**Hand-over after customer visit: folding carbon hexacopter frame with retracting legs**

The customer films crops and power lines from a van. They want a bare six-rotor frame and fit motors, battery, radio and camera themselves.

- **Camera:** 5 kg with its gimbal, hung from four M3 screws on 60 x 155 mm. At least 400 mm free under the middle when standing. Legs up, nothing else may hang more than 80 mm below the middle's underside.
- **Flight:** 11 kg all-up, full thrust twice that. Propellers up to 20 in (508 mm). Motors take M3 screws on 19 to 27 mm circles.
- **Ground:** legs rated for 30 kg standing, holding with the power off. It must stand on a 15 degree slope. Wet grass, dust, the odd shower.
- **Transport:** one person folds it without tools into a case 600 x 600 x 650 mm inside, with propellers, battery and camera off.
- **Battery:** up to 90 x 180 mm, strapped on top with 25 mm straps.
- **GPS:** four holes on a 25 mm circle, at least 100 mm above the face the battery lies on. Hands knock it; allow 10 N sideways.
- **Supply:** 5 to 6 V, 5 A at most, through an XT30 plug. The legs' signal comes from the radio receiver on a keyed three-pin servo plug.
- **Mass:** 2.7 kg at most, as delivered.
- The pilot must be able to tell the nose from the tail in the air.

Volume is 200 a year, at a works cost below 1,200 euros.

We are a small-lot milling and routing shop. We neither stock nor cut carbon sheet; carbon in any other form must arrive cut and drilled. There is no money for injection moulds.

**Design reasoning**

**1. Standing loads the frame harder than flying**

Full thrust is 22 kg, or 36 N a motor. At 400 mm from an arm's fold that is 14.4 N m. The 30 kg rating, less the frame itself, puts 275 N on the hub and 137.5 N on each leg; the frame's own weight adds up to 7% at the feet. With the skid 210 mm outboard of the fold, that is 28.9 N m. Standing sizes the side arms, their joints and the hub.

**2. The propeller sets the arm**

With six rotors, the spacing between neighbours equals their distance from the centre. I take 575 mm, which leaves 67 mm between 508 mm propellers. The fold sits 177 mm from the centre and the motor 400 mm beyond it, on an arm rising 5 degrees.

Arms and struts share one bought carbon tube, 25 x 23 mm. Standing bends a side arm by 21.6 N m at the inner leg clamp. The drilled section there has 365 mm³, so it sees about 60 MPa, before the local rise at the holes.

**3. Arms fold down, so that load shuts the joint**

If the arms folded up, the catch would carry every load: 28.9 N m over its 22 mm lever is 1.3 kN. Folding down, thrust and standing press two ears of the arm's sleeve on to a sill in the hinge block. The catch holds only the arm's weight.

- The sill's edge is 13.7 mm from the pivot, so it takes 2.1 kN, and the pivot pin about as much. A solid 6 mm pin, hardened to 42 HRC, sees about 220 MPa (1.1 kN x 4.2 mm over 21 mm³ a side).
- The catch is a 4 mm cross pin in slots, with a knob at each end. It stops at its slots' ends, 0.03 mm above flat lands on the ears, so load can't pinch it. Its spring gives about 4 N shut and 8 N open.
- Blocks are 6061. Sleeves are 7075, slit and pinched on the tube. A 4 mm spring pin takes the torque that friction can't.

**4. A hub of two plates, without carbon sheet**

Bought-in carbon plates would be lighter, but the cost aim speaks against them. Aluminium 2 mm thick weighs 5.4 kg/m²; 3 mm phenolic laminate weighs about 4.2, and we can rout it. Laminate it is.

The plates stand 36 mm apart. Load presses the top one and stretches the lower one, so the top is 3 mm and the bottom 2.5 mm. Near the centre the side arms bring about 1.2 kN, which is 17 MPa in a 24 x 3 mm spoke. Large windows between the spokes save mass and give access to the plugs.

A 108 x 208 mm deck on 19 mm spacers carries the battery. Bridges halve its long inner strap slots, so that a strap can't snap the bars between them.

**5. Legs hang from the side arms**

Pivots at the hub's rim would give a track of about 580 mm and park the raised skids under the motors. On the side arms the pivots are 480 mm apart, the track is 774 mm, and the raised skids lie outside the motors. The hub's underside stays free for the camera. Each leg is 452 mm from pivot to skid and leans 19 degrees from plumb.

**6. A toggle holds the leg, not the servo**

Standing turns each leg with 137.5 N x 147 mm = 20.2 N m. A sealed standard servo stalls at 2.25 N m on 6 V, so driving the pivot directly fails ninefold.

Instead the servo turns a 29 mm crank through 151 degrees. Two 44 mm links join it to the rocker that holds the strut. At both ends the crank stands 3 degrees past dead centre against a stop.

- Standing puts 566 N into the links (20.2 N m over 35.7 mm) and presses the crank on to a steel dowel. No power or brake is needed.
- A lock spring draws the crank on to that dowel and holds it there with 0.28 N m. Whether it can turn the unpowered servo after an early cut-off is to be tested; if not, it must be stronger.
- Holding the leg level takes about 0.2 kg x 9.8 x 0.3 m = 0.6 N m. I estimate 0.7 N m at most at the servo, still to be tested, against 0.75 rated at 6 V. At 5 V the rating falls to about 0.63, so the hardest point of the stroke then asks slightly more, though far less than the 1.9 at which the servo stalls. If a test on 5 V shows it too weak or too hot, the leg spring must carry more of the weight, or the servo be stronger.
- The drive crank runs in its own bronze bush, so the servo's shaft takes torque only.
- Cheeks, lugs and servo pads are one 7075 block, which keeps the pivots in line.

**7. Feet, mast and nose**

Skids are 16 mm tube, 500 mm long, on foam sleeves 28 mm across. The tee's foot is rounded 10.5 mm from the skid's axis, so it stands 3.5 mm off the floor although the leg leans.

The GPS disc tops a 143 mm mast with a hinge near its foot. A threaded collar screws down over the hinge's fork and locks it by hand.

The two nose arms have red joints and pink motor mounts. The rest are black and grey, from the same pieces.

**8. One board, and leads that fold**

The board sits on the left leg unit, as seen from the front, and runs both servos. It cuts each one's power at stall, so there are no limit switches. Two stalled servos draw 4.6 A, inside the 5 A. The leads to the hub run behind the side arms, with a slack loop at each fold. Those for supply and signal end there in an XT30 and a servo plug. The receiver's lead has no red core, so two supplies can't meet.

**Making, at 200 a year**

- Plates, deck and mount plates: routed laminate, flat, with no work on the edges. The deck's four screw holes are countersunk.
- Blocks, clamp saddles: milled 6061. Sleeves, motor mounts, caps, housings, cranks, links, rockers: milled 7075. Inside corners are rounded for the cutter.
- Posts, spacers, knobs, mast disc: turned 6061. Tees, mast base and knuckle: 7075, turned, then milled. Mast collar: turned 7075.
- Bushes: turned bronze. Spring posts, knee bars, pivot sleeves: turned stainless 303. Pivot pins: stainless 420, hardened and ground.
- Board cover: printed ASA. Skid plugs: EPDM from a simple compression mould. Foam sleeves: turned from foam. Catch plungers: turned acetal. Springs: coiled stainless wire. Control board: FR4, machine-placed, and given a waterproof coating once its leads are soldered on, with the header pins masked.
- Bought: carbon tubes and rod, delivered cut and drilled, servos, dowels, spring pins, clips, screws, plugs.

**Assembly**

1. Press the gimbal nuts into the bottom plate.
2. Build each fold joint with catch, sleeve, pin and clip, its bushes packed with a marine grease that water doesn't wash out, and screw it down. Add the posts.
3. Lay in the hub's plugs and cable clamps. Fit the top plate with the mast base, then deck and mast.
4. Pin and clamp the arm tubes, then the motor mounts.
5. Build each leg unit complete, with the same grease in its bushes, and clamp it under its side arm with four M3 screws.
6. Fit board and cover, fill the board's plugs with silicone grease, plug in, tie the leads.

For service, a leg unit comes off as a whole once its leads are freed.

**Check against the brief**

- Camera: M3 nuts on 60 x 155 mm, each bearing 12 N, or 25 N at full thrust. Met.
- Free height: 475 mm under the hub. Met; the leg units hang lower.
- Legs up: the lowest point, on the leg units, is about 53 mm below the hub. Met.
- Thrust: met; 14.4 N m is half of what the same joint bears standing.
- Propellers and motor screws: met, 67 mm between tips; slots cover 19 to 27 mm.
- 30 kg standing: the pin's 220 MPa compares with about 1,100 at yield, the laminate's 17 with about 100. The tube's peak at its holes has to be worked out against its maker's strength figure. I estimate that the hub would buckle at about three times this. The foam should sink about 2.6 mm and the skid bend 1.5 (at 70 GPa), so the tee, 3.5 mm up, would touch: it needs a shorter foot or firmer foam. Both to be tested.
- Holding without power: met by the toggle.
- Slope: with the centre of mass 500 mm up, it tips at about 27 degrees, so tipping is met. Not to slide, it needs friction of 0.27; that is unproven on wet grass, and the foam may need coarser ribs.
- Case: about 450 x 510 x 590 mm folded, no tools; motors up to 80 mm tall still fit. Size met, but the side arms fold only with the legs raised under power and the frame lifted, so the propellers come off first and the battery only once the legs are up. How one person holds it up meanwhile isn't settled; it may need a stand.
- Battery: the straps fit. Raised screw heads would leave only 87 mm between them, 3 mm too little for a 90 mm wide battery. Pulled down on them by its straps, a lithium pack could be dented and catch fire, so the deck has countersunk M3 screws that lie flush, at the price of four countersinks. Met.
- GPS: four holes on a 25 mm circle, 121 mm above the deck. Met. A 10 N knock gives 142 MPa in the 4 mm rod, which bears about 1,000. Met.
- Supply: current met, 4.6 A. Lifting the legs on 5 V: slightly above the servo's rating by my estimate, so open until tested.
- Mass: my first estimate was 2.1 kg; adding up the pieces gives nearer 2.4. To be weighed.
- Weather: the servos are sealed. The board's cover is open at its ports, and the bushes are greased but unsealed. So the board has a waterproof coating, with silicone grease in its plugs, and the bushes a grease that water doesn't wash out. Showers: missed until a spray test shows that this is enough. Dust is open too: grease holds grit, so the bushes need a dust trial or seals.
- Nose: marked by colour; how far off it shows must be tried in flight, with bigger marks if it doesn't.
- Cost: not costed, so the 1,200 euros stay open until work and bought parts are added up. Laminate plates, stock servos, one joint for all six arms and one rocker for both sides serve it.

I won't release the frame until it has passed the spray test and the open points above are closed.

design.py (build123d, millimetres) builds the pieces and their assembly, and ends with product, the parts list, where each made piece names the folder of its shop programs. Its other words: bodies: what moves as one, the first standing still; joins: how the copies of a body hold; joints: a tree, each at 0 in the pose drawn; stops: copies that meet at the end of a range; loops: pins that close a linkage; springs: their two ends; cables: drawn only; order: each copy with the way it comes from, and how far; show: about six seconds of the product at work; carries: the load of its use; yearly: how many are made in a year; spec: the ratings, loads, sizes and flows of such a product; drives: what moves each axis; tools: tool points with their payload. Part 1 of 3:

FILE: design.py
"""Folding carbon hexacopter frame with two servo-retracted T-legs."""

import math
from functools import cache

from build123d import *


def polar(radius, angle, about=(0, 0)):
    return about[0] + radius * math.cos(math.radians(angle)), about[1] + radius * math.sin(math.radians(angle))


def bearing(start, end):
    return math.degrees(math.atan2(end[1] - start[1], end[0] - start[0]))


def swung(point, angle):
    return polar(math.hypot(*point), bearing((0, 0), point) + angle)


def offset_from(about, angle, along, aside=0):
    return polar(aside, angle + 90, polar(along, angle, about))


def corner_angle(a, b, opposite):
    return math.degrees(math.acos((a * a + b * b - opposite * opposite) / (2 * a * b)))


# Tubes: roll-wrapped 3K carbon
TUBE_D, TUBE_WALL = 25, 1
SKID_D, SKID_L = 16, 500
CLAMP_PLAY, SLIT, SAW_D, SAW_REACH = 0.1, 1.2, 40, 11
SOCKET_D, SOCKET_BORE = 29, TUBE_D + CLAMP_PLAY
LEAD_IN, SEAT_LEAD, FORK_LEAD = 0.4, 0.3, 0.5

# A pin or bolt clocks each fitting on its tube and takes the torque that friction can't. The tubes come cut to length and jig-drilled
CROSS_PIN_D, CROSS_PIN_L, CROSS_PIN_WALL = 4, 28, 0.5
MOUNT_DOWEL, CLAMP_DOWEL, DOWEL_PRESS, DOWEL_PLAY = (2.5, 6), (3, 32), 0.02, 0.05

# Metric threads: pitch and clearance hole. Every screw in metal but the board's takes medium threadlocker
PITCH = {2: 0.4, 2.5: 0.45, 3: 0.5, 8: 1}
CLEAR = {2: 2.2, 2.5: 2.7, 3: 3.2}

# Pivots: a stainless pin or sleeve in a flanged bronze bush, which its flange keeps captive
PIVOT_D, PIN_D, RUNNING, PRESS, SIDE_PLAY = 6, 5, 0.05, 0.03, 0.15
BUSH_WALL, BUSH_L, BUSH_FLANGE = 1, 3, 0.5
PIVOT_BUSH_D, BUSH_D = PIVOT_D + 2 * BUSH_WALL, PIN_D + 2 * BUSH_WALL
FORK_W, FORK_GAP = 29, 21
PIVOT_HEAD_D, PIVOT_HEAD, PIVOT_GRIP, PIVOT_END = 8, 1.2, FORK_W + 0.1, 1.2
E_CLIP_D, E_CLIP_T, E_CLIP_MOUTH, GROOVE_D, GROOVE_W = 11, 0.7, 4.1, 5, 0.75  # DIN 6799 size 5
SLEEVE_L, SLEEVE_FLANGE, SLEEVE_FLANGE_D, SLEEVE_PILOT = 5, 0.8, 7.5, 1

ARMS = range(0, 360, 60)
PLATE_R, PLATE_GAP = 143, 36
TOP_T, BOTTOM_T = 3, 2.5  # thrust and landing press the top plate and only stretch the bottom one
TAB_R, TAB_W = 160, 42
WINDOW_R, WINDOW_HUB_R, SPOKE_W, SPOKE_FLARE_R, SPOKE_FLARE = 106, 44, 24, 81, 16
CABLE_SLOT_R, CABLE_SLOT_ANGLE, CABLE_SLOT, CABLE_PORT_R, CABLE_PORT = 58, 25, (38, 14), 49, (11, 17)
GIMBAL_RAILS, PRESS_NUT_HOLE = (60, 155), 4.2  # M3 nuts on 60 x 155 for the hangers of gimbal rails, each next to a post
GIMBAL_NUTS = [(x * GIMBAL_RAILS[0] / 2, y * GIMBAL_RAILS[1] / 2) for x in (-1, 1) for y in (-1, 1)]
POST_D, POST_THREAD, INNER_POST_R, RIM_POST_R = 6, 8, 93, 128
POST_FLATS, POST_FLAT_L = 5, 6  # for a spanner
INNER_POSTS = [polar(INNER_POST_R, a) for a in ARMS]
RIM_POSTS = [polar(RIM_POST_R, a + 30) for a in ARMS]
DECK_POSTS = [p for p in INNER_POSTS if abs(p[1]) > 1]
DECK, DECK_T, DECK_RISE, STRAP_W = (108, 208), 3, 19, 3.5
SINK_D = 6.72  # the deck's M3 heads, to their cone's sharp edge; they lie flush, because a 90 wide battery reaches over them
CROSS_STRAPS = [(18.5, 81, 30), (18.5, 92, 30)]
INNER_STRAPS = [(x, y, 26) for x in (14.5, 21) for y in (23, 53)]  # a bridge halves each long slot, so that a strap can't snap the laminate
LONG_STRAPS = [*INNER_STRAPS, (40, 52, 30), (47, 52, 30)]

# Folding joint, from its pivot: x outward, z up
FOLD_R, FOLD_HEIGHT, DIHEDRAL, FOLD_RANGE = 177, 14, 5, 90
BLOCK_BACK, BLOCK_FRONT, BLOCK_TOP = -56, -18, PLATE_GAP - FOLD_HEIGHT
BLOCK_SCREWS = [(x, y) for x in (-52, -24) for y in (-13.5, 13.5)]
BLOCK_RIB, BLOCK_W, BLOCK_THREAD = 7, 33.4, 7
BLOCK_WAIST, BLOCK_LUG = 25, 10.5
CHEEK_R, CHEEK_TOP = 8, 13
BLOCK_WINDOW = (-40, 4, 15, 27)
BACK_WALL, BACK_WALL_FOOT, SILL_BACK, SILL_TOP = 4, -2, -20, -7
SHELF, SHELF_END = (8.5, 10), -30.5  # it carries the motor's wires over the latch
LATCH, LATCH_D, LATCH_L, LATCH_TRAVEL, LATCH_PLAY = (-22, 3.5), 4, 45, 6.5, 0.05
LAND_GAP, LAND_LEAD = 0.03, 0.5  # the pin stops at its slot's end, over a flat land that can't pinch it
KNOB_D, KNOB_L = 9, 5.5
PLUNGER_D, PLUNGER_NOSE, PLUNGER_SEAT, STEM_D, STEM_L, PLUNGER_BORE = 8, 4, 14, 5, 21, LATCH_D - 0.08
LATCH_SPRING = dict(wire=0.6, outer=7, active_coils=7, free_length=22)
LATCH_SPRING_L = LATCH[0] - PLUNGER_SEAT - BLOCK_BACK - BACK_WALL
SLEEVE_START, SLEEVE_FLOOR, SLEEVE_END = 9, 13, 46
WIRE_WAY, WIRE_WAY_Z, SLEEVE_PIN_X = 11, 5.5, 24  # the wires pass above the pivot and the cross pin
EAR_T, EAR_TIP, EAR_HEEL = 3.5, -25, -18
EAR_Y = FORK_GAP / 2 - BUSH_FLANGE - SIDE_PLAY
LUG_W, LUG_DROP, PINCH_DROP, PINCH_SEAT_D = 10, 20, 16.5, 6
SLEEVE_PINCHES = (31, 41)
SILL_FRONT = swung((SLEEVE_START, -SOCKET_D / 2), DIHEDRAL - FOLD_RANGE)[0]

# Motor mount, from the rotor's axis on the tube's centre line
ROTOR_REACH = 400
MOUNT_TIP, MOUNT_W, MOUNT_RAIL, MOUNT_T, MOUNT_CORNER = 37, 30.6, 2.6, 4.5, 9
RINGS, RING_D, RING_GAP, RING_SCREW_Y = [(-67, -61), (-44, -35)], 30, 0.4, 16.5
EAR_H, EAR_BLEND, EAR_SEAT_D, CAP_RAIL, RAIL_BLEND, MOUNT_DOWEL_X = 6, 4.2, 5, 3, 2, -41
RING_SCREWS = [(x, y) for x in (-64, -41) for y in (-RING_SCREW_Y, RING_SCREW_Y)]
BOSS_D, BOSS_PITCH, BOSS_DROP = 6, 31, 7
BOSSES = [(x * BOSS_PITCH / 2, y * BOSS_PITCH / 2) for x in (-1, 1) for y in (-1, 1)]
SHAFT_HOLE, CROSS_BLEND, CROSS_W, MOTOR_CIRCLES = 8, 6, 6.4, (19, 27)  # slots for M3 motor screws
MOUNT_PLATE_T, MOUNT_PLATE_BAR, CRADLE_END = 1.5, 3.5, RINGS[1][1] + 1.5
MOTOR_SCREW_ROOM = 7  # the plate under the mount lets an M3 head and its washer pass
ARM_TUBE_L = ROTOR_REACH + RINGS[1][1] - SLEEVE_FLOOR

# GPS mast, from its hinge
MAST_AT, MAST_HINGE, MAST_HEIGHT = (110, -10), 18, 143
MAST_FOOT_D, MAST_FOOT_T, MAST_PCD = 22, 2.5, 16
MAST_FORK_D, MAST_FORK_TOP, MAST_SLOT, MAST_PIN_D = 9, 5, 4, 2.5
MAST_THREAD, KNUCKLE_SHOULDER, KNUCKLE_THREAD_TOP, KNUCKLE_NOSE_D, KNUCKLE_TOP = 8, 6.6, 24, 6.4, 36
RELIEF_D, RELIEF_FOOT = 6.7, 4.4  # the collar's thread runs into this relief, so that it seats on the fork
COLLAR_D, COLLAR_SKIRT, COLLAR_TOP, COLLAR_TURNS = 11.5, 1, 17, 8
ROD_D = 4
DISC_D, DISC_T, DISC_HUB_D, DISC_HUB, DISC_PCD, DISC_HOLE = 32, 1.5, 7, 8, 25, 2
ROD_SOCKET, DISC_SOCKET, GLUE_GAP = 10, 6, 0.1
MAST_TOP = MAST_HEIGHT - MAST_HINGE
ROD_L = MAST_TOP - DISC_T - DISC_HUB + DISC_SOCKET - KNUCKLE_TOP + ROD_SOCKET

# Retract unit, from the leg's pivot: x along the arm, z toward it
LEG_PIVOT, LEG_SWING, LEG_L = (58, -57), 76, 452
CLAMPS, CLAMP_T, CLAMP_W, CLAMP_DROP, CLAMP_EAR, CLAMP_FLAT = (-5, 36), 6, 40, 14.5, 6, 13.6
HOUSING_TOP, HOUSING_DECK, HOUSING_START, HOUSING_END = -LEG_PIVOT[1] - CLAMP_DROP, 39.5, -10, 66
SIDE_Y, SIDE_T, SIDE_BELLY = 25, 2.2, 19
BRIDGE_Z, CLAMP_PADS, END_BAR_Z = 36, ((HOUSING_START, 0), (32, 40)), 27.5
TONGUE_R, TONGUE_W, TONGUE_TOP = 8, 2 * EAR_Y, 22
TONGUE_GAP = TONGUE_W - 2 * BUSH_L
CRANK_L, LINK_L, OVER_CENTRE = 29, 44, 3
ROCKER_PIN = (48, -13)
CRANK_HUB_R, CRANK_TIP_R, CRANK_LOBE_R, CRANK_T, CRANK_ARM_T = 6.5, 5.3, 3, 6, 3
CRANK_Y = SIDE_Y - BUSH_FLANGE - 2 * SIDE_PLAY - CRANK_T
JOURNAL_D, KNEE_PILOT = 9, 1.5  # the drive crank runs in a bush of its own, so the servo's shaft takes torque only
DRIVE_BUSH_L = BUSH_L + BUSH_FLANGE  # pressed in from outside; its end is the crank's thrust face
LINK_T, LINK_R, LINK_W, KNEE_D = BUSH_L, 5, 7, 6
LINK_Y = FORK_W / 2 + BUSH_FLANGE + 0.05
STOP_D, STOP_L, STOP_DROP, STOP_Y, STOP_BOSS_D = 3, 10, 19, 21.5, 7
STRUT_TOP, ROCKER_L, ROCKER_FORK, ROCKER_NECK, ROCKER_BORE = 27, 62, 24, 53.5, 22.5
ROCKER_R, ROCKER_PINCH = 9, 57.5
ROCKER_RELIEF, ROCKER_PIN_X = (10, 24.6), 37
ROCKER_RAMP, ROCKER_RAMP_R = (16.5, 21.5), 6  # from the ears up to the socket; the knee's bush flanges pass clear of it at any side play

# Tension springs, their lengths taken to the middle of each hook's wire. The front one takes up play and a part of the leg's weight
SPRING_POSTS, SPRING_Y = ((-4, 33), (8, 7)), 19
SPRING_POST_D, SPRING_NECK_D, SPRING_NECK_W = 4.5, 2.5, 1.5
LEG_SPRING = dict(wire=0.8, outer=6.5, active_coils=23, free_length=29.8)
# The rear one pulls on a lug of the link. From 45 degrees away it draws the crank on to its stop, and holds it there with 0.28 N m without power
LOCK_POST, LOCK_LUG, LOCK_LUG_ANGLE, LOCK_Y = (0, 7), 14, 100, 22.8
LOCK_SPRING = dict(wire=1.4, outer=8.5, active_coils=18, free_length=39.4)

# Standard-size servo, its shaft outboard and its tail raised toward the arm: tabs on 48 x 10, 25-tooth spline
SERVO, SERVO_AXIS, SERVO_TAB_DROP, SERVO_TAB, SERVO_HOLES = (40, 20, 38.5), 10, 8, (54, 2.5), (48, 10)
SPLINE_D, SPLINE_ROOT, SPLINE_TEETH, SPLINE_L, HORN_SEAT = 5.9, 5.4, 25, 4, (6.2, 2)
SERVO_HOLE_D, SERVO_SHOULDER, SERVO_Y, SERVO_ANGLE = 4.3, 0.5, SIDE_Y + BUSH_L + 0.7, 145

# The toggle stands just past dead centre at both ends: straight with the leg down, folded with it up
PIN_DOWN = swung(ROCKER_PIN, -LEG_SWING)
KNEE_OFFSET = CRANK_L * math.sin(math.radians(OVER_CENTRE))
SPAN_DOWN, SPAN_UP = (math.sqrt(LINK_L**2 - KNEE_OFFSET**2) + way * math.sqrt(CRANK_L**2 - KNEE_OFFSET**2) for way in (1, -1))
CRANK_AT = polar(SPAN_UP, bearing(ROCKER_PIN, PIN_DOWN) - corner_angle(SPAN_UP, math.dist(ROCKER_PIN, PIN_DOWN), SPAN_DOWN), ROCKER_PIN)
CRANK_DOWN = bearing(CRANK_AT, PIN_DOWN) % 360 + OVER_CENTRE
CRANK_UP = bearing(ROCKER_PIN, CRANK_AT) - OVER_CENTRE
CRANK_SWING = CRANK_DOWN - CRANK_UP
KNEE_AT = polar(CRANK_L, CRANK_DOWN, CRANK_AT)
END_BAR_X = polar(CRANK_L, CRANK_UP, CRANK_AT)[0] + CRANK_TIP_R
STOP_AT = polar(STOP_DROP, -90, CRANK_AT)
SERVO_MID = polar(SERVO[0] / 2 - SERVO_AXIS, SERVO_ANGLE, CRANK_AT)
SERVO_SCREWS = [offset_from(SERVO_MID, SERVO_ANGLE, a * SERVO_HOLES[0] / 2, b * SERVO_HOLES[1] / 2) for a in (-1, 1) for b in (-1, 1)]
SPRING_ENDS = SPRING_POSTS[0], swung(SPRING_POSTS[1], -LEG_SWING)
LOCK_ENDS = swung(LOCK_POST, -LEG_SWING), polar(LOCK_LUG, bearing(KNEE_AT, PIN_DOWN) - LOCK_LUG_ANGLE, PIN_DOWN)
LEG_HOOKS, LOCK_HOOKS = ([polar((SPRING_NECK_D + sizes["wire"]) / 2, bearing(far, post), post) for post, far in (ends, ends[::-1])]  # each bears on its post's far side
                         for sizes, ends in ((LEG_SPRING, SPRING_ENDS), (LOCK_SPRING, LOCK_ENDS)))
LEG_SPRING_L, LOCK_SPRING_L = math.dist(*LEG_HOOKS), math.dist(*LOCK_HOOKS)

# Tee and skid, from the skid's axis. 350 of the strut stand free between rocker and tee
TEE_D, TEE_TOP, TEE_BOLTS = 28, 40, (0, 31)  # one bolt through the skid, one through the strut
TEE_FLOOR, TEE_FOOT, TEE_CHAMFER, TEE_WEB = 10, 10.5, 5, (12, 20)
TEE_SOLE = 25  # the foot is round about the skid and runs out steeper than the leg leans, so that the foam meets the ground and the tee doesn't
TEE_FLAT, TEE_FLAT_L = 13.5, 14  # seats of the cross bolts
STRUT_L = LEG_L - STRUT_TOP - TEE_FLOOR
FOAM_D, FOAM_L, FOAM_BORE, FOAM_OVERHANG = 28, 115, 15, 5
FOAM_GROOVES, FOAM_PITCH, FOAM_GROOVE = 6, 17, (2, 1)
PLUG_D, PLUG_L, PLUG_HEAD_D, PLUG_HEAD, PLUG_HOLLOW = 14.5, 10, 15.4, 2.5, 9

# Control board on the left unit's front cheek, from its centre
BOARD, BOARD_AT, BOARD_RISE = (44, 18, 1.2), (31, 29), 2
BOARD_SCREWS = [(-12.5, -5.5), (12.5, 5.5)]
COVER, COVER_WALL, COVER_END, COVER_ROOF, COVER_TAIL, BOARD_BOSS_D = (52, 21.6, 8.4), 1.2, 3, 1.8, 10, 5
HEADER_PITCH, HEADER_X, HEADER_Y = 2.54, 17.8, 4.4  # servo headers
HEADERS = [(-HEADER_X, -HEADER_Y), (HEADER_X, HEADER_Y)]  # left servo, right servo
SUPPLY_PADS, SUPPLY_HOLE, SUPPLY_D = [(-HEADER_X, HEADER_Y + y) for y in (-2.3, 2.3)], 1.15, 1.6  # for 0.5 mm2 wire
RECEIVER_PADS, RECEIVER_HOLE, CORE_D = [(HEADER_X, y - HEADER_Y) for y in (2, -2)], 0.7, 1.2  # for 0.15 mm2 wire
GRIP_Z, PORT_PLAY = 3, 0.25
PLUG_BODY, PLUG_KEY = (14, 7.9, 2.5), (1, 0.8)  # Futaba J servo plug, with its key on the signal side
SUPPLY_PLUG, SUPPLY_AT, RECEIVER_AT = (14, 10.2, 5.2), (-20, 0), (-4, 14)  # they lie loose in the hub, on 100 of free lead
TIE_AT, TIE_W, TIE_T, TIE_ROOM = (48, 35), 2.5, 0.8, (3.7, 1.7)  # through each rear cheek's window
BRIDGE_TIE_Y, BRIDGE_TIE_Z, BRIDGE_TIE_ROOM = -22, 38.5, (3.7, 2.8)  # round the left housing's inner bridge, so that folding doesn't pull at the board
CLIP_AT, CLIP_BASE, CLIP_ROOM = (-48, 28), 14, (4, 6)  # beside each side arm's block

# Heights above the floor
FOLD_Z = FOAM_D / 2 - polar(LEG_L, DIHEDRAL - LEG_SWING, swung(LEG_PIVOT, DIHEDRAL))[1]
HUB_FLOOR = FOLD_Z - FOLD_HEIGHT
HUB_ROOF = HUB_FLOOR + PLATE_GAP + TOP_T

X, Y, Z = Vector(1, 0, 0), Vector(0, 1, 0), Vector(0, 0, 1)
BASE = (Align.CENTER, Align.CENTER, Align.MIN)


def outline(*corners):
    """A face through corners (x, y) or (x, y, radius)."""
    with BuildSketch() as face:
        with BuildLine():
            Polyline(*[c[:2] for c in corners], close=True)
        make_face()
        for c in corners:
            if len(c) == 3:
                fillet(face.vertices().sort_by_distance((*c[:2], 0))[0], c[2])
    return face.sketch


def wrap(*circles):
    """A face drawn tight round circles (x, y, radius), given anticlockwise."""
    normals = [bearing(a, b) - math.degrees(math.acos((a[2] - b[2]) / math.dist(a[:2], b[:2]))) for a, b in zip(circles, circles[1:] + circles[:1])]
    with BuildSketch() as face:
        with BuildLine():
            for k, c in enumerate(circles):
                following, arc = circles[(k + 1) % len(circles)], (normals[k] - normals[k - 1]) % 360
                ThreePointArc(*[polar(c[2], normals[k - 1] + arc * t, c) for t in (0, 0.5, 1)])
                Line(polar(c[2], normals[k], c), polar(following[2], normals[k], following))
        make_face()
    return face.sketch


def panel(x0, x1, y0, y1, radius=0):
    return outline(*[(x, y, radius)[: 3 if radius else 2] for x, y in ((x0, y0), (x1, y0), (x1, y1), (x0, y1))])


def near(vertices, points, within=0.01):
    return [v for v in vertices if any(math.dist((v.X, v.Y), p) < within for p in points)]


def prism(sketch, axis, start, end, mode=Mode.ADD):
    """Extrudes a sketch along an axis. Its own x and y are y, z for X; x, z for Y; x, y for Z."""
    plane = {"X": Plane.YZ.offset(start), "Y": Plane.XZ.offset(-start), "Z": Plane.XY.offset(start)}[axis]
    extrude(plane * sketch, amount=end - start, dir={"X": X, "Y": Y, "Z": Z}[axis], mode=mode)


def block(x0, x1, y0, y1, z0, z1, mode=Mode.ADD):
    prism(panel(x0, x1, *sorted((y0, y1))), "Z", z0, z1, mode)


def turn(profile, at=(0, 0, 0), along=Z, mode=Mode.ADD):
    """Revolves a profile of (radius, height) about a line."""
    plane = Plane(at, z_dir=along)
    revolve(plane * (Plane.XZ * outline(*profile)), Axis(at, along), mode=mode)


def hole(at, along, d, depth, lead=0):
    mouth = [(d / 2 + lead, 0), (d / 2, lead)] if lead else [(d / 2, 0)]
    turn([(0, 0), *mouth, (d / 2, depth), (0, depth)], at, along, Mode.SUBTRACT)


def drill_depth(size, thread):
    return thread + 3 * PITCH[size]


def tapped(at, along, size, thread):
    """A blind thread, with the tap drill's run-out and point under it."""
    core, deep = (size - PITCH[size]) / 2, drill_depth(size, thread)
    turn([(0, 0), (size / 2, 0), (size / 2, thread), (core, thread), (core, deep), (0, deep + 0.6 * core)], at, along, Mode.SUBTRACT)


def saw_cut(start, end):
    """What a slitting saw sweeps between two places of its centre."""
    with BuildSketch() as face:
        SlotCenterPoint(((start[0] + end[0]) / 2, (start[1] + end[1]) / 2), end, SAW_D)
    return face.sketch


def keeled_ring(width, drop, blend, d=SOCKET_D):
    """A socket's section with the lug for its pinch screws toward -y."""
    with BuildSketch() as face:
        Circle(d / 2)
        Rectangle(width, drop, align=(Align.CENTER, Align.MAX))
        fillet([v for v in face.vertices() if -drop + 1 < v.Y < -1], blend)
    return face.sketch


def fork_mouth(x, way, z0, z1):
    """Lead-in chamfers at the tips of a fork that opens toward way * x."""
    root, half = x - way * FORK_LEAD, FORK_GAP / 2
    prism(outline((root, -half), (root + way, -half - 1), (root + way, half + 1), (root, half)), "Z", z0, z1, Mode.SUBTRACT)


def motor_slots(width):
    with BuildSketch() as face:
        with PolarLocations(sum(MOTOR_CIRCLES) / 4, 4, 45):
            SlotCenterToCenter((MOTOR_CIRCLES[1] - MOTOR_CIRCLES[0]) / 2, width)
    return face.sketch


def pinch_screw_seat(x, z):
    """Counterbore and clearance on the +y side of a slit, M3 thread on the other."""
    hole((x, SOCKET_D / 2, z), -Y, PINCH_SEAT_D, (SOCKET_D - LUG_W) / 2)
    hole((x, LUG_W / 2, z), -Y, CLEAR[3], LUG_W / 2)
    hole((x, 0, z), -Y, 3, SOCKET_D / 2)


# Hub


def plate_outline():
    with BuildSketch() as face:
        Circle(PLATE_R)
        with PolarLocations(TAB_R - 15, len(ARMS)):
            RectangleRounded(30, TAB_W, 2)
        fillet([v for v in face.vertices() if abs(math.hypot(v.X, v.Y) - PLATE_R) < 0.01 and abs(v.Y) > 1], 3)
    return face.sketch


def plate_window():
    """The window between two spokes, about the x axis."""
    root, flare = (swung((x, SPOKE_W / 2), -30) for x in (WINDOW_HUB_R, SPOKE_FLARE_R))
    rim = polar(WINDOW_R, SPOKE_FLARE - 30)
    with BuildSketch() as face:
        with BuildLine():
            Polyline(rim, flare, root, *[(x, -y) for x, y in (root, flare, rim)])
            ThreePointArc(rim, (WINDOW_R, 0), (rim[0], -rim[1]))
        make_face()
        fillet(face.vertices(), 4)
    return face.sketch


PLATE_HOLES = [swung((FOLD_R + x, y), a) for a in ARMS for x, y in BLOCK_SCREWS] + INNER_POSTS + RIM_POSTS
MAST_SCREWS = [polar(MAST_PCD / 2, a) for a in range(45, 360, 90)]
MAST_HOLES = [(MAST_AT[0] + x, MAST_AT[1] + y) for x, y in MAST_SCREWS]


def make_top_plate():
    with BuildPart() as piece:
        with BuildSketch():
            add(plate_outline())
            with PolarLocations(0, len(ARMS), 30):
                add(plate_window(), mode=Mode.SUBTRACT)
            with Locations(PLATE_HOLES):
                Circle(CLEAR[3] / 2, mode=Mode.SUBTRACT)
            with Locations(MAST_HOLES):
                Circle(CLEAR[2.5] / 2, mode=Mode.SUBTRACT)
        extrude(amount=TOP_T)
    return piece.part


def make_bottom_plate():
    with BuildPart() as piece:
        with BuildSketch():
            add(plate_outline())
            for angle in (CABLE_SLOT_ANGLE, -CABLE_SLOT_ANGLE):
                with PolarLocations(CABLE_SLOT_R, 2, angle):
                    RectangleRounded(*CABLE_SLOT, 2, mode=Mode.SUBTRACT)
            with PolarLocations(CABLE_PORT_R, 2, 60):
                RectangleRounded(*CABLE_PORT, 2, mode=Mode.SUBTRACT)
            with Locations(GIMBAL_NUTS):
                Circle(PRESS_NUT_HOLE / 2, mode=Mode.SUBTRACT)
            with Locations(PLATE_HOLES):
                Circle(CLEAR[3] / 2, mode=Mode.SUBTRACT)
        extrude(amount=BOTTOM_T)
    return piece.part


def make_deck():
    with BuildPart() as piece:
        with BuildSketch():
            RectangleRounded(*DECK, 6)
            for straps, angle in ((CROSS_STRAPS, 0), (LONG_STRAPS, 90)):
                for x, y, length in straps:
                    with GridLocations(2 * x, 2 * y, 2, 2):
                        SlotOverall(length, STRAP_W, angle, mode=Mode.SUBTRACT)
        extrude(amount=DECK_T)
        for x, y in DECK_POSTS:
            hole((x, y, DECK_T), -Z, CLEAR[3], DECK_T, (SINK_D - CLEAR[3]) / 2)
    return piece.part


def make_post():
    with BuildPart() as piece:
        Cylinder(POST_D / 2, PLATE_GAP, align=BASE)
        tapped((0, 0, 0), Z, 3, POST_THREAD)
        tapped((0, 0, PLATE_GAP), -Z, 3, POST_THREAD)
        for way in (-1, 1):
            block(-POST_D, POST_D, way * POST_FLATS / 2, way * POST_D, PLATE_GAP - POST_FLAT_L, PLATE_GAP, Mode.SUBTRACT)
    return piece.part


def make_deck_spacer():
    with BuildPart() as piece:
        Cylinder(POST_D / 2, DECK_RISE, align=BASE)
        Hole(CLEAR[3] / 2)
    return piece.part


# Pivots

PIN_R, PIVOT_R, PIVOT_L = (PIN_D - RUNNING) / 2, (PIVOT_D - RUNNING) / 2, PIVOT_GRIP + GROOVE_W + PIVOT_END


def bush_seat(bore, length):
    seat = (bore + PRESS) / 2 + BUSH_WALL
    return [(seat - SEAT_LEAD, -length), (seat, SEAT_LEAD - length), (seat, 0), (bore / 2 + 2 * BUSH_WALL, 0)]


def make_bush(bore=PIN_D, length=BUSH_L):
    """The flange bears on z = 0."""
    r = bore / 2
    with BuildPart() as piece:
        turn([(r, SEAT_LEAD - length), (r + SEAT_LEAD, -length), *bush_seat(bore, length), (r + 2 * BUSH_WALL, BUSH_FLANGE), (r + SEAT_LEAD, BUSH_FLANGE), (r, BUSH_FLANGE - SEAT_LEAD)])
    return piece.part


def make_pivot_bush():
    return make_bush(PIVOT_D)


def make_drive_bush():
    return make_bush(JOURNAL_D, DRIVE_BUSH_L)


def journal(r, length, head, stock=0):
    return [(r - SEAT_LEAD, -length), (r + stock, SEAT_LEAD + stock - length), (r + stock, 0), (head / 2, 0)]


def make_pivot_pin():
    """Solid, hardened to 42 HRC and ground: at the gear's rated load a side arm's pin bears 2.1 kN, a fifth of what would bend it."""
    with BuildPart() as piece:
        turn([(0, -PIVOT_L), *journal(PIVOT_R, PIVOT_L, PIVOT_HEAD_D), (PIVOT_HEAD_D / 2, PIVOT_HEAD), (0, PIVOT_HEAD)])
        turn([(GROOVE_D / 2, 0), (PIVOT_D, 0), (PIVOT_D, GROOVE_W), (GROOVE_D / 2, GROOVE_W)], (0, 0, -PIVOT_GRIP), -Z, Mode.SUBTRACT)
    return piece.part


def make_pivot_sleeve():
    with BuildPart() as piece:
        turn([(0, -SLEEVE_L), *journal(PIN_R, SLEEVE_L, SLEEVE_FLANGE_D), (SLEEVE_FLANGE_D / 2, SLEEVE_FLANGE), (0, SLEEVE_FLANGE)])
        Hole(CLEAR[3] / 2)
    return piece.part


# Folding joint

WINDOW_FLOOR = FORK_GAP / 2 - 0.5


def make_hinge_block():
    nose = CHEEK_R - 0.5
    side = outline((BLOCK_BACK, -FOLD_HEIGHT), (SILL_FRONT, -FOLD_HEIGHT), (SILL_FRONT, -CHEEK_R, 5.2), (nose, -CHEEK_R, CHEEK_R),
                   (nose, CHEEK_TOP, 4), (BLOCK_FRONT, CHEEK_TOP, 5.2), (BLOCK_FRONT, BLOCK_TOP), (BLOCK_BACK, BLOCK_TOP))
    x, z, length, height = BLOCK_WINDOW
    half, slot, wall = FORK_GAP / 2, (LATCH[1], LATCH_D / 2 + LATCH_PLAY), BLOCK_BACK + BACK_WALL
    (_, lug), rib = ((x - BLOCK_RIB / 2, x + BLOCK_RIB / 2) for x, _ in BLOCK_SCREWS[::2])
    with BuildPart() as piece:
        prism(side, "Y", -FORK_W / 2, FORK_W / 2)
        for way in (-1, 1):
            block(BLOCK_BACK, rib[0], way * BLOCK_WAIST / 2, way * FORK_W, -FOLD_HEIGHT, BLOCK_TOP, Mode.SUBTRACT)
        block(*rib, -BLOCK_W / 2, BLOCK_W / 2, -FOLD_HEIGHT, BLOCK_TOP)
        for foot in (-FOLD_HEIGHT, BLOCK_TOP - BLOCK_LUG):
            block(BLOCK_BACK, lug, -BLOCK_W / 2, BLOCK_W / 2, foot, foot + BLOCK_LUG)
        # The wires' channel and the fork from above, which leave the shelf and the sill that takes the thrust
        block(BLOCK_BACK, 0, -half, half, SHELF[1], BLOCK_TOP, Mode.SUBTRACT)
        prism(panel(SHELF_END, 2 * CHEEK_R, -half, half, 5.2), "Z", SILL_TOP, BLOCK_TOP, Mode.SUBTRACT)
        prism(panel(SILL_FRONT, 2 * CHEEK_R, -half, half, 5.2), "Z", -FOLD_HEIGHT, 0, Mode.SUBTRACT)
        fork_mouth(nose, 1, -FOLD_HEIGHT, BLOCK_TOP)
        # The latch's room from below, which leaves the back wall that seats the spring
        prism(panel(wall, SILL_BACK, -half, half, 5.2), "Z", -FOLD_HEIGHT, SHELF[0], Mode.SUBTRACT)
        block(BLOCK_BACK, SHELF_END, -half, half, -FOLD_HEIGHT, BACK_WALL_FOOT, Mode.SUBTRACT)
        for way in (-1, 1):
            prism(panel(x - length / 2, x + length / 2, z - height / 2, z + height / 2, 3.2), "Y", *sorted((way * WINDOW_FLOOR, way * BLOCK_W)), Mode.SUBTRACT)
            hole((0, way * FORK_W / 2, 0), -way * Y, PIVOT_D, FORK_W / 2, SEAT_LEAD)
        prism(wrap((LATCH[0] - LATCH_TRAVEL, *slot), (LATCH[0], *slot)), "Y", -BLOCK_W, BLOCK_W, Mode.SUBTRACT)
        hole((BLOCK_BACK, 0, LATCH[1]), X, STEM_D + 0.2, BACK_WALL + 1)
        for x, y in BLOCK_SCREWS:
            tapped((x, y, BLOCK_TOP), -Z, 3, BLOCK_THREAD)
            tapped((x, y, -FOLD_HEIGHT), Z, 3, BLOCK_THREAD)
    return piece.part


SLEEVE_SAW = [(x, -SAW_REACH - SAW_D / 2) for x in (SLEEVE_END + SAW_D, 28)]


def make_arm_sleeve():
    """Along x from the fold's pivot. Thrust presses the ears' heels on the sill, and the latch pin over their lands keeps the arm from dropping.
    Their ramps push the pin aside as the arm rises."""
    land = LATCH[1] - LATCH_D / 2 - LAND_GAP
    lip = [(EAR_TIP + LAND_LEAD, land), (EAR_TIP, land - LAND_LEAD), (EAR_TIP, land - 1.5)]
    root, *tail, chin = (swung(p, -DIHEDRAL) for p in ((LATCH[0] + 5, land), *lip, (EAR_HEEL, SILL_TOP), (0, SILL_TOP)))
    ear = outline((SLEEVE_START, 10), (-3, 10, 6), (*root, 6), *tail, (*chin, 12), (4, -10, 3), (SLEEVE_START, -10))
    with BuildPart() as piece:
        prism(keeled_ring(LUG_W, LUG_DROP, 5.2), "X", SLEEVE_START, SLEEVE_END)
        prism(outline((SLEEVE_START, -SOCKET_D / 2), (SLEEVE_START, -LUG_DROP), (26, -LUG_DROP), (20, -SOCKET_D / 2, 6)), "Y", -SOCKET_D, SOCKET_D, Mode.SUBTRACT)
        for way in (-1, 1):
            prism(ear, "Y", *sorted((way * EAR_Y, way * (EAR_Y - EAR_T))))
            hole((0, way * EAR_Y, 0), -way * Y, PIVOT_BUSH_D, EAR_T, SEAT_LEAD)
        hole((SLEEVE_END, 0, 0), -X, SOCKET_BORE, SLEEVE_END - SLEEVE_FLOOR, LEAD_IN)
        for x, way in ((SLEEVE_START, X), (SLEEVE_FLOOR, -X)):
            hole((x, 0, WIRE_WAY_Z), way, WIRE_WAY, SLEEVE_FLOOR - SLEEVE_START, LEAD_IN)
        hole((SLEEVE_PIN_X, SOCKET_D, 0), -Y, CROSS_PIN_D, 2 * SOCKET_D)
        prism(saw_cut(*SLEEVE_SAW), "Y", -SLIT / 2, SLIT / 2, Mode.SUBTRACT)
        for x in SLEEVE_PINCHES:
            pinch_screw_seat(x, -PINCH_DROP)
    return piece.part


def make_latch_knob():
    bore = (LATCH_D - PRESS) / 2
    with BuildPart() as piece:
        turn([(bore + 0.3, 0), (KNOB_D / 2 - 0.5, 0), (KNOB_D / 2, 0.5), (KNOB_D / 2, KNOB_L - 1), (KNOB_D / 2 - 1, KNOB_L), (bore, KNOB_L), (bore, 0.3)])
    return piece.part


PLUNGER = [(0, -PLUNGER_SEAT - STEM_L), (STEM_D / 2 - 0.5, -PLUNGER_SEAT - STEM_L), (STEM_D / 2, 0.5 - PLUNGER_SEAT - STEM_L), (STEM_D / 2, -PLUNGER_SEAT),
           (PLUNGER_D / 2, -PLUNGER_SEAT), (PLUNGER_D / 2, PLUNGER_NOSE), (0, PLUNGER_NOSE)]


def make_plunger():
    """Keeps the latch pin square and carries its spring. Pin and stem hold it captive, whatever its press fit keeps."""
    with BuildPart() as piece:
        turn(PLUNGER)
        hole((0, PLUNGER_D / 2, 0), -Y, PLUNGER_BORE, PLUNGER_D)
    return piece.part


def tube(outer, wall, length):
    with BuildPart() as piece:
        with BuildSketch():
            Circle(outer / 2)
            Circle(outer / 2 - wall, mode=Mode.SUBTRACT)
        extrude(amount=length)
    return piece.part


def make_latch_spring():
    return tube(LATCH_SPRING["outer"], LATCH_SPRING["wire"], LATCH_SPRING_L)


# Motor mount


def eared(base, ears):
    """An outline with round ears, blended in for a 3 mm cutter."""
    with BuildSketch() as face:
        add(base)
        with Locations(ears):
            Circle(BOSS_D / 2)
        fillet([v for v in face.vertices() if abs(abs(v.Y) - MOUNT_W / 2) < 0.01 and any(abs(math.dist((v.X, v.Y), p) - BOSS_D / 2) < 0.01 for p in ears) and RINGS[0][0] + 1 < v.X], 1.6)
    return face.sketch


def ring_plan(tip, corner, bosses):
    start, half = RINGS[0][0], MOUNT_W / 2
    base = outline((start, -RING_SCREW_Y), (start + 3, -RING_SCREW_Y), (start + 3, -half), (tip, -half, corner), (tip, half, corner), (start + 3, half), (start + 3, RING_SCREW_Y), (start, RING_SCREW_Y))
    return eared(base, RING_SCREWS + bosses)


def ring_window():
    return panel(RINGS[0][1], RINGS[1][0], MOUNT_RAIL - MOUNT_W / 2, MOUNT_W / 2 - MOUNT_RAIL, 1.6)


def mount_windows():
    inside = MOUNT_W / 2 - MOUNT_RAIL
    with BuildSketch() as face:
        add(outline((RINGS[1][1], -inside), (MOUNT_TIP - 3, -inside, MOUNT_CORNER - 3), (MOUNT_TIP - 3, inside, MOUNT_CORNER - 3), (RINGS[1][1], inside)))
        for angle in (45, -45):
            Rectangle(2 * BOSS_PITCH, CROSS_W, angle, mode=Mode.SUBTRACT)
        fillet([v for v in face.vertices() if abs(v.Y) > inside - 0.01 and v.X < BOSS_PITCH * 0.7], 1.1)
        fillet([v for v in face.vertices() if math.hypot(v.X, v.Y) < CROSS_W], CROSS_BLEND)
        Circle(SHAFT_HOLE / 2)
        add(motor_slots(CLEAR[3]))
    return face.sketch


def make_motor_mount():
    """The rails are as deep as the bosses where they carry the motor's moment, and blend into the ring."""
    top, wide, face, foot = -RING_GAP, RING_SCREW_Y + BOSS_D / 2, RINGS[1][1], -BOSS_DROP - RAIL_BLEND - 0.05
    rail = outline((face - 1, top), (face - 1, foot), (face, foot), (face, -BOSS_DROP, RAIL_BLEND), (-BOSS_PITCH / 2, -BOSS_DROP), (-BOSS_PITCH / 2, top))
    with BuildPart() as piece:
        block(RINGS[0][0], MOUNT_TIP, -wide, wide, top - MOUNT_T, top)
        for start, end in RINGS:
            prism(cradle_section(), "X", start, end)
        for way in (-1, 1):
            prism(rail, "Y", *sorted((way * (MOUNT_W / 2 - MOUNT_RAIL), way * wide)))
        prism(ring_plan(MOUNT_TIP, MOUNT_CORNER, BOSSES), "Z", -RING_D, 0, Mode.INTERSECT)
        with BuildSketch(Plane.XY.offset(-BOSS_DROP)):
            with Locations(BOSSES):
                Circle(BOSS_D / 2)
        extrude(amount=BOSS_DROP + top)
        prism(mount_windows(), "Z", top - MOUNT_T, top, Mode.SUBTRACT)
        prism(ring_window(), "Z", -RING_D, 0, Mode.SUBTRACT)
        hole((RINGS[0][0], 0, 0), X, SOCKET_BORE, CRADLE_END - RINGS[0][0])
        for x, y in RING_SCREWS + BOSSES:
            hole((x, y, top), -Z, 2.5, RING_D / 2)
        hole((MOUNT_DOWEL_X, 0, 0), -Z, MOUNT_DOWEL[0] - DOWEL_PRESS, RING_D)
    return piece.part


def cradle_section():
    """Half a ring, run out on tangents to the screw ears."""
    ear = (RING_SCREW_Y + BOSS_D / 2, -BOSS_DROP)
    tangent = polar(RING_D / 2, bearing((0, 0), ear) - math.degrees(math.acos(RING_D / 2 / math.hypot(*ear))))
    with BuildSketch() as face:
        with BuildLine():
            Polyline(tangent, ear, (ear[0], -RING_GAP), (-ear[0], -RING_GAP), (-ear[0], ear[1]), (-tangent[0], tangent[1]))
            ThreePointArc(tangent, (0, -RING_D / 2), (-tangent[0], tangent[1]))
        make_face()
    return face.sketch


def cap_section():
    """Half a ring, blended into the screw ears."""
    wide, top = RING_SCREW_Y + BOSS_D / 2, RING_GAP + EAR_H
    with BuildSketch() as face:
        Circle(RING_D / 2)
        add(panel(-wide, wide, RING_GAP, RING_D), mode=Mode.INTERSECT)
        add(panel(-wide, wide, RING_GAP, top))
        fillet([v for v in face.vertices() if abs(v.Y - top) < 0.01 and abs(v.X) < RING_D / 2], EAR_BLEND)
    return face.sketch


def make_mount_cap():
    """Its screws are tightened to 0.3 N m."""
    start, end = RINGS[0][0], RINGS[1][1]
    with BuildPart() as piece:
        prism(cap_section(), "X", start, end)
        prism(ring_plan(end, 0.5, []), "Z", 0, RING_D, Mode.INTERSECT)
        block(RINGS[0][1], RINGS[1][0], -RING_D, RING_D, RING_GAP + CAP_RAIL, RING_D, Mode.SUBTRACT)
        prism(ring_window(), "Z", 0, RING_D, Mode.SUBTRACT)
        hole((start, 0, 0), X, SOCKET_BORE, end - start)
        for x, y in RING_SCREWS:
            hole((x, y, RING_GAP + EAR_H), -Z, CLEAR[2.5], EAR_H)
            hole((x, y, RING_GAP + EAR_H), Z, EAR_SEAT_D, EAR_BLEND)
    return piece.part


def make_mount_plate():
    outside = BOSS_PITCH + MOUNT_PLATE_BAR
    with BuildPart() as piece:
        with BuildSketch():
            Rectangle(outside, outside)
            RectangleRounded(BOSS_PITCH - MOUNT_PLATE_BAR, BOSS_PITCH - MOUNT_PLATE_BAR - 8, 3, mode=Mode.SUBTRACT)
            add(motor_slots(MOTOR_SCREW_ROOM), mode=Mode.SUBTRACT)
            with Locations(BOSSES):
                Circle(BOSS_D / 2)
            fillet([v for v in vertices() if abs(max(abs(v.X), abs(v.Y)) - outside / 2) < 0.01], 1.6)
            with Locations(BOSSES):
                Circle(CLEAR[2.5] / 2, mode=Mode.SUBTRACT)
        extrude(amount=MOUNT_PLATE_T)
    return piece.part


# GPS mast

MAST_FOOT_Z = MAST_FOOT_T - MAST_HINGE
MAST_BASE = [(0, MAST_FORK_TOP), (MAST_FORK_D / 2 - 0.3, MAST_FORK_TOP), (MAST_FORK_D / 2, MAST_FORK_TOP - 0.3), (MAST_FORK_D / 2, MAST_FOOT_Z),
             (MAST_FOOT_D / 2, MAST_FOOT_Z), (MAST_FOOT_D / 2, -MAST_HINGE), (0, -MAST_HINGE)]
KNUCKLE = [(0, KNUCKLE_TOP), (KNUCKLE_NOSE_D / 2 - 0.4, KNUCKLE_TOP), (KNUCKLE_NOSE_D / 2, KNUCKLE_TOP - 3), (KNUCKLE_NOSE_D / 2, KNUCKLE_THREAD_TOP + 0.8),
           (MAST_THREAD / 2, KNUCKLE_THREAD_TOP), (MAST_THREAD / 2, KNUCKLE_SHOULDER), (RELIEF_D / 2, KNUCKLE_SHOULDER), (RELIEF_D / 2, RELIEF_FOOT),
           (MAST_THREAD / 2, RELIEF_FOOT), (MAST_THREAD / 2, -MAST_THREAD / 2), (0, -MAST_THREAD / 2)]
DISC = [(0, -DISC_T - DISC_HUB), (DISC_HUB_D / 2, -DISC_T - DISC_HUB), (DISC_HUB_D / 2, -DISC_T), (DISC_D / 2, -DISC_T), (DISC_D / 2, 0), (0, 0)]
DISC_HOLES = [polar(DISC_PCD / 2, a) for a in range(45, 360, 90)]


def make_mast_base():
    with BuildPart() as piece:
        turn(MAST_BASE)
        block(-MAST_SLOT / 2, MAST_SLOT / 2, -MAST_FORK_D, MAST_FORK_D, -MAST_THREAD / 2, MAST_FORK_TOP, Mode.SUBTRACT)
        hole((MAST_FORK_D / 2, 0, 0), -X, MAST_PIN_D - DOWEL_PRESS, MAST_FORK_D)
        for x, y in MAST_SCREWS:
            hole((x, y, MAST_FOOT_Z), -Z, CLEAR[2.5], MAST_FOOT_T)
    return piece.part


def make_mast_knuckle():
    """The tongue's square heel stops it upright; its round side lets it fold toward +y."""
    r = MAST_THREAD / 2
    with BuildPart() as piece:
        turn(KNUCKLE)
        prism(outline((-r, -r), (r, -r, r), (r, KNUCKLE_TOP), (-r, KNUCKLE_TOP)), "X", -r, r, Mode.INTERSECT)
        for way in (-1, 1):
            block(*sorted((way * (MAST_SLOT - 0.1) / 2, way * r)), -r, r, -r, KNUCKLE_SHOULDER, Mode.SUBTRACT)
        hole((r, 0, 0), -X, MAST_PIN_D + 0.05, 2 * r)
        hole((0, 0, KNUCKLE_TOP), -Z, ROD_D + GLUE_GAP, ROD_SOCKET)
    return piece.part


def make_mast_collar():
    """Screws down over the fork on M8 x 1."""
    bore, r = MAST_FORK_D / 2 + 0.05, COLLAR_D / 2
    with BuildPart() as piece:
        turn([(bore, -COLLAR_SKIRT), (r, -COLLAR_SKIRT), (r, COLLAR_TOP - 1), (r - 1, COLLAR_TOP), (MAST_THREAD / 2, COLLAR_TOP), (MAST_THREAD / 2, MAST_FORK_TOP), (bore, MAST_FORK_TOP)])
    return piece.part


def make_mast_disc():
    with BuildPart() as piece:
        turn(DISC)
        hole((0, 0, -DISC_T - DISC_HUB), Z, ROD_D + GLUE_GAP, DISC_SOCKET)
        for x, y in DISC_HOLES:
            hole((x, y, 0), -Z, DISC_HOLE, DISC_T)
    return piece.part


# Retract unit

CLAMP_SCREWS = [(x, y) for x in CLAMPS for y in (-RING_SCREW_Y, RING_SCREW_Y)]
BOARD_BOSSES = [(BOARD_AT[0] - x, BOARD_AT[1] + y) for x, y in BOARD_SCREWS]
PAD_Y, BOSS_Y = SERVO_Y + SERVO_TAB_DROP, SIDE_Y + BUSH_L
PAD_W, PAD_REACH, SERVO_ROOM, SERVO_THREAD = 16, 27.6, SERVO[0] / 2 + 0.3, 6.5
CHEEK_WINDOW = (35, 58, 15, 30)
BRIDGE_RELIEF, POST_SEAT = 12, 3

@cache
def housing():
    """One block: two lugs with the leg's pivot, and two cheeks tied by three bridges. The servo stands on two pads behind the cheek at +y."""
    (cx, cz), outer = CRANK_AT, SIDE_Y + SIDE_T
    half, on_servo = PAD_W / 2, lambda along, aside: offset_from(SERVO_MID, SERVO_ANGLE, along, aside)
    shoulder = [(HOUSING_END, HOUSING_TOP), (HOUSING_START, HOUSING_TOP), (HOUSING_START, BRIDGE_Z), (2, BRIDGE_Z, 5.2)]
    front = outline(*shoulder, (9, SIDE_BELLY, 5), (32, SIDE_BELLY, 8), (cx + 2, cz - 14.5, 6.8), (HOUSING_END, 24, 3))
    rear = outline(*shoulder, on_servo(PAD_REACH, half), (*on_servo(-5, half), 8), (cx - 2, STOP_AT[1] - 7.5, 4), on_servo(-PAD_REACH, half), on_servo(-PAD_REACH, -half), (HOUSING_END, 12, 12))
    with BuildSketch() as seat:
        add(rear)
        add(panel(cx - 12, cx + PAD_REACH, STOP_AT[1] - half, cz + half), mode=Mode.INTERSECT)
    lug = outline((HOUSING_START, BRIDGE_Z), (HOUSING_START, TONGUE_TOP), (-TONGUE_R, 6, 20), (-TONGUE_R, -TONGUE_R, TONGUE_R - 0.1), (TONGUE_R, -TONGUE_R, TONGUE_R - 0.1), (TONGUE_R, BRIDGE_Z))
    with BuildPart() as piece:
        prism(front, "Y", -outer, -SIDE_Y)
        prism(rear, "Y", SIDE_Y, outer)
        block(HOUSING_START, TONGUE_R, -outer, outer, BRIDGE_Z, HOUSING_TOP)
        block(*CLAMP_PADS[1], -outer, outer, BRIDGE_Z, HOUSING_TOP)
        block(*CLAMP_PADS[1], -BRIDGE_RELIEF, BRIDGE_RELIEF, BRIDGE_Z, HOUSING_DECK, Mode.SUBTRACT)
        block(END_BAR_X, HOUSING_END, -outer, outer, END_BAR_Z, HOUSING_TOP)
        for way in (-1, 1):
            prism(lug, "Y", *sorted((way * TONGUE_GAP / 2, way * TONGUE_W / 2)))
        for start, end in ((CLAMP_PADS[0][1], CLAMP_PADS[1][0]), (CLAMP_PADS[1][1], HOUSING_END)):
            block(start, end, -outer, outer, HOUSING_DECK, HOUSING_TOP, Mode.SUBTRACT)
        corners = [(x, y) for x in (TONGUE_R, *CLAMP_PADS[1], END_BAR_X) for y in (-SIDE_Y, SIDE_Y)]
        fillet([e for e in piece.edges().filter_by(Axis.Z) if near(e.vertices(), corners) and END_BAR_Z < e.center().Z < HOUSING_DECK], 2.2)
        # Servo seat
        for way in (-1, 1):
            prism(outline(*[on_servo(way * a, b) for a, b in ((SERVO_ROOM, -half), (PAD_REACH, -half), (PAD_REACH, half), (SERVO_ROOM, half))]), "Y", outer, PAD_Y)
        prism(panel(*CHEEK_WINDOW, 3.2), "Y", SIDE_Y - 1, outer, Mode.SUBTRACT)
        for x, z in SERVO_SCREWS:
            tapped((x, PAD_Y, z), -Y, 3, SERVO_THREAD)
        # Seats of the stop dowel and the bushes
        prism(seat.sketch, "Y", outer, BOSS_Y)
        turn([(0, BOSS_Y), (STOP_BOSS_D / 2, BOSS_Y), (STOP_BOSS_D / 2, STOP_Y + STOP_L), (0, STOP_Y + STOP_L)], (STOP_AT[0], 0, STOP_AT[1]), Y)
        hole((STOP_AT[0], SIDE_Y, STOP_AT[1]), Y, STOP_D - DOWEL_PRESS, STOP_L)
        turn([(0, SIDE_T), (CRANK_TIP_R, SIDE_T), (CRANK_TIP_R, BUSH_L), (0, BUSH_L)], (cx, -SIDE_Y, cz), -Y)
        hole((cx, -SIDE_Y, cz), -Y, BUSH_D, BUSH_L)
        hole((cx, BOSS_Y, cz), -Y, JOURNAL_D + 2 * BUSH_WALL, BUSH_L, SEAT_LEAD)
        for way in (-1, 1):
            hole((0, way * TONGUE_W / 2, 0), -way * Y, PIVOT_BUSH_D, BUSH_L, SEAT_LEAD)
        hole((SPRING_POSTS[0][0], -TONGUE_W / 2, SPRING_POSTS[0][1]), Y, POST_SEAT, TONGUE_W / 2)
        for x, y in CLAMP_SCREWS:
            hole((x, y, HOUSING_TOP), -Z, 3, HOUSING_TOP - BRIDGE_Z)
        for x in CLAMPS:
            hole((x, 0, HOUSING_TOP), -Z, CLAMP_DOWEL[0] - DOWEL_PRESS, HOUSING_TOP - BRIDGE_Z)
    return piece.part


def make_right_housing():
    return housing()


def make_left_housing():
    """With two bosses for the control board."""
    with BuildPart() as piece:
        add(mirror(housing(), Plane.XZ, mode=Mode.PRIVATE))
        for x, z in BOARD_BOSSES:
            turn([(0, 0), (BOARD_BOSS_D / 2, 0), (BOARD_BOSS_D / 2, BOARD_RISE), (0, BOARD_RISE)], (x, SIDE_Y + SIDE_T, z), Y)
            hole((x, SIDE_Y, z), Y, 2, SIDE_T + BOARD_RISE)
    return piece.part


def make_clamp_saddle():
    """Flat: y is the height above the tube's axis."""
    with BuildPart() as piece:
        with BuildSketch():
            add(panel(-CLAMP_W / 2, CLAMP_W / 2, -CLAMP_DROP, -RING_GAP))
            Circle(SOCKET_BORE / 2, mode=Mode.SUBTRACT)
        extrude(amount=CLAMP_T / 2, both=True)
        for x in (-RING_SCREW_Y, RING_SCREW_Y):
            hole((x, 0, 0), -Y, CLEAR[3], CLAMP_DROP)
        hole((0, 0, 0), -Y, CLAMP_DOWEL[0] + DOWEL_PLAY, CLAMP_DROP)
    return piece.part


def make_clamp_cap():
    """Its screws are tightened to 0.6 N m."""
    with BuildPart() as piece:
        with BuildSketch():
            Circle(RING_D / 2)
            add(panel(-CLAMP_FLAT, CLAMP_FLAT, RING_GAP, SOCKET_D), mode=Mode.INTERSECT)
            add(panel(-CLAMP_W / 2, CLAMP_W / 2, RING_GAP, CLAMP_EAR))
            Circle(SOCKET_BORE / 2, mode=Mode.SUBTRACT)
        extrude(amount=CLAMP_T / 2, both=True)
        for x in (-RING_SCREW_Y, RING_SCREW_Y):
            hole((x, CLAMP_EAR, 0), -Y, CLEAR[3], CLAMP_EAR)
        hole((0, 0, 0), Y, CLAMP_DOWEL[0] + DOWEL_PLAY, RING_D)
    return piece.part


def spline(play=0):
    return [polar((SPLINE_ROOT if k % 2 else SPLINE_D) / 2 - play, 180 * k / SPLINE_TEETH) for k in range(2 * SPLINE_TEETH)]


def crank(*lobes):
    """z = 0 is the inner face, with a pilot for the knee bar. The tip meets the end bar with the leg up."""
    hub, step = (0, 0, CRANK_HUB_R), lobes[0][0] + CRANK_LOBE_R if lobes else CRANK_HUB_R
    with BuildSketch() as plan:
        add(wrap(hub, (CRANK_L, 0, CRANK_TIP_R)))
        if lobes:
            add(wrap(hub, *lobes))
            fillet([v for v in plan.vertices() if abs(v.X - step) < 0.01 and abs(v.Y) < CRANK_HUB_R], 2.1)
    with BuildPart() as piece:
        prism(plan.sketch, "Z", 0, CRANK_T)
        block(step, 2 * CRANK_L, -CRANK_L, CRANK_L, CRANK_ARM_T, CRANK_T, Mode.SUBTRACT)
        hole((CRANK_L, 0, 0), Z, CLEAR[3], CRANK_T)
        hole((CRANK_L, 0, 0), Z, PIN_D, KNEE_PILOT)
    return piece.part


JOURNAL_END, SPLINE_DEPTH, SPLINE_LEAD, CHIP_ROOM = SERVO_Y - SERVO_SHOULDER - CRANK_Y, 4, 0.6, 1.5


def make_drive_crank():
    """A lobe meets the stop dowel with the leg down; there is one for either hand."""
    along, across = polar(STOP_DROP, 270 - CRANK_DOWN)
    lobe, r = across - STOP_D / 2 - CRANK_LOBE_R, (JOURNAL_D - RUNNING) / 2
    with BuildPart() as piece:
        add(crank((along, -lobe, CRANK_LOBE_R), (along, lobe, CRANK_LOBE_R)))
        turn([(0, CRANK_T), (r, CRANK_T), (r, JOURNAL_END), (0, JOURNAL_END)])
        hole((0, 0, 0), Z, *HORN_SEAT)
        hole((0, 0, 0), Z, CLEAR[3], JOURNAL_END)
        hole((0, 0, JOURNAL_END), -Z, SPLINE_ROOT, SPLINE_DEPTH + CHIP_ROOM, SPLINE_LEAD)
        prism(outline(*spline()), "Z", JOURNAL_END - SPLINE_DEPTH, JOURNAL_END, Mode.SUBTRACT)
    return piece.part


def make_idler_crank():
    """With its screw out, a 2 mm key reaches the servo's horn screw through the thread."""
    with BuildPart() as piece:
        add(crank())
        hole((0, 0, CRANK_T), -Z, PIN_D, SLEEVE_PILOT)
        hole((0, 0, 0), Z, 3, CRANK_T)
    return piece.part


KNEE_THREAD, KNEE_Y = 7.5, CRANK_Y + KNEE_PILOT
KNEE_END = [(0, KNEE_Y), (PIN_R - 0.2, KNEE_Y), (PIN_R, KNEE_Y - 0.2), (PIN_R, FORK_W / 2), (KNEE_D / 2, FORK_W / 2)]


def make_knee_bar():
    with BuildPart() as piece:
        turn(KNEE_END + [(r, -z) for r, z in KNEE_END[::-1]])
        for way in (-1, 1):
            tapped((0, 0, way * KNEE_Y), -way * Z, 3, KNEE_THREAD)
    return piece.part


LINK_EYES, LOCK_EYE = [(0, 0), (LINK_L, 0)], polar(LOCK_LUG, LOCK_LUG_ANGLE, (LINK_L, 0))


def make_link(lug=False):
    """From the knee along x."""
    with BuildPart() as piece:
        with BuildSketch():
            with Locations(LINK_EYES):
                Circle(LINK_R)
            Rectangle(LINK_L, LINK_W, align=(Align.MIN, Align.CENTER))
            if lug:
                add(wrap((*LINK_EYES[1], LINK_W / 2), (*LOCK_EYE, LINK_W / 2)))
            fillet(near(edges().filter_by(GeomType.LINE).vertices(), LINK_EYES, LINK_W), 4)
        extrude(amount=LINK_T)
        for x, y in LINK_EYES:
            hole((x, y, 0), Z, BUSH_D, LINK_T, SEAT_LEAD)
            hole((x, y, LINK_T), -Z, BUSH_D, LINK_T, SEAT_LEAD)
        if lug:
            hole((*LOCK_EYE, 0), Z, POST_SEAT, LINK_T)
    return piece.part


def make_lock_link():
    return make_link(lug=True)


ROCKER_SAW = [(x, -SAW_REACH - SAW_D / 2) for x in (ROCKER_L + SAW_D, 42)]
ROCKER_THREAD, ROCKER_POSTS = 6.3, (SPRING_POSTS[1], LOCK_POST)  # the posts' seats go through both ears, so one rocker serves either side
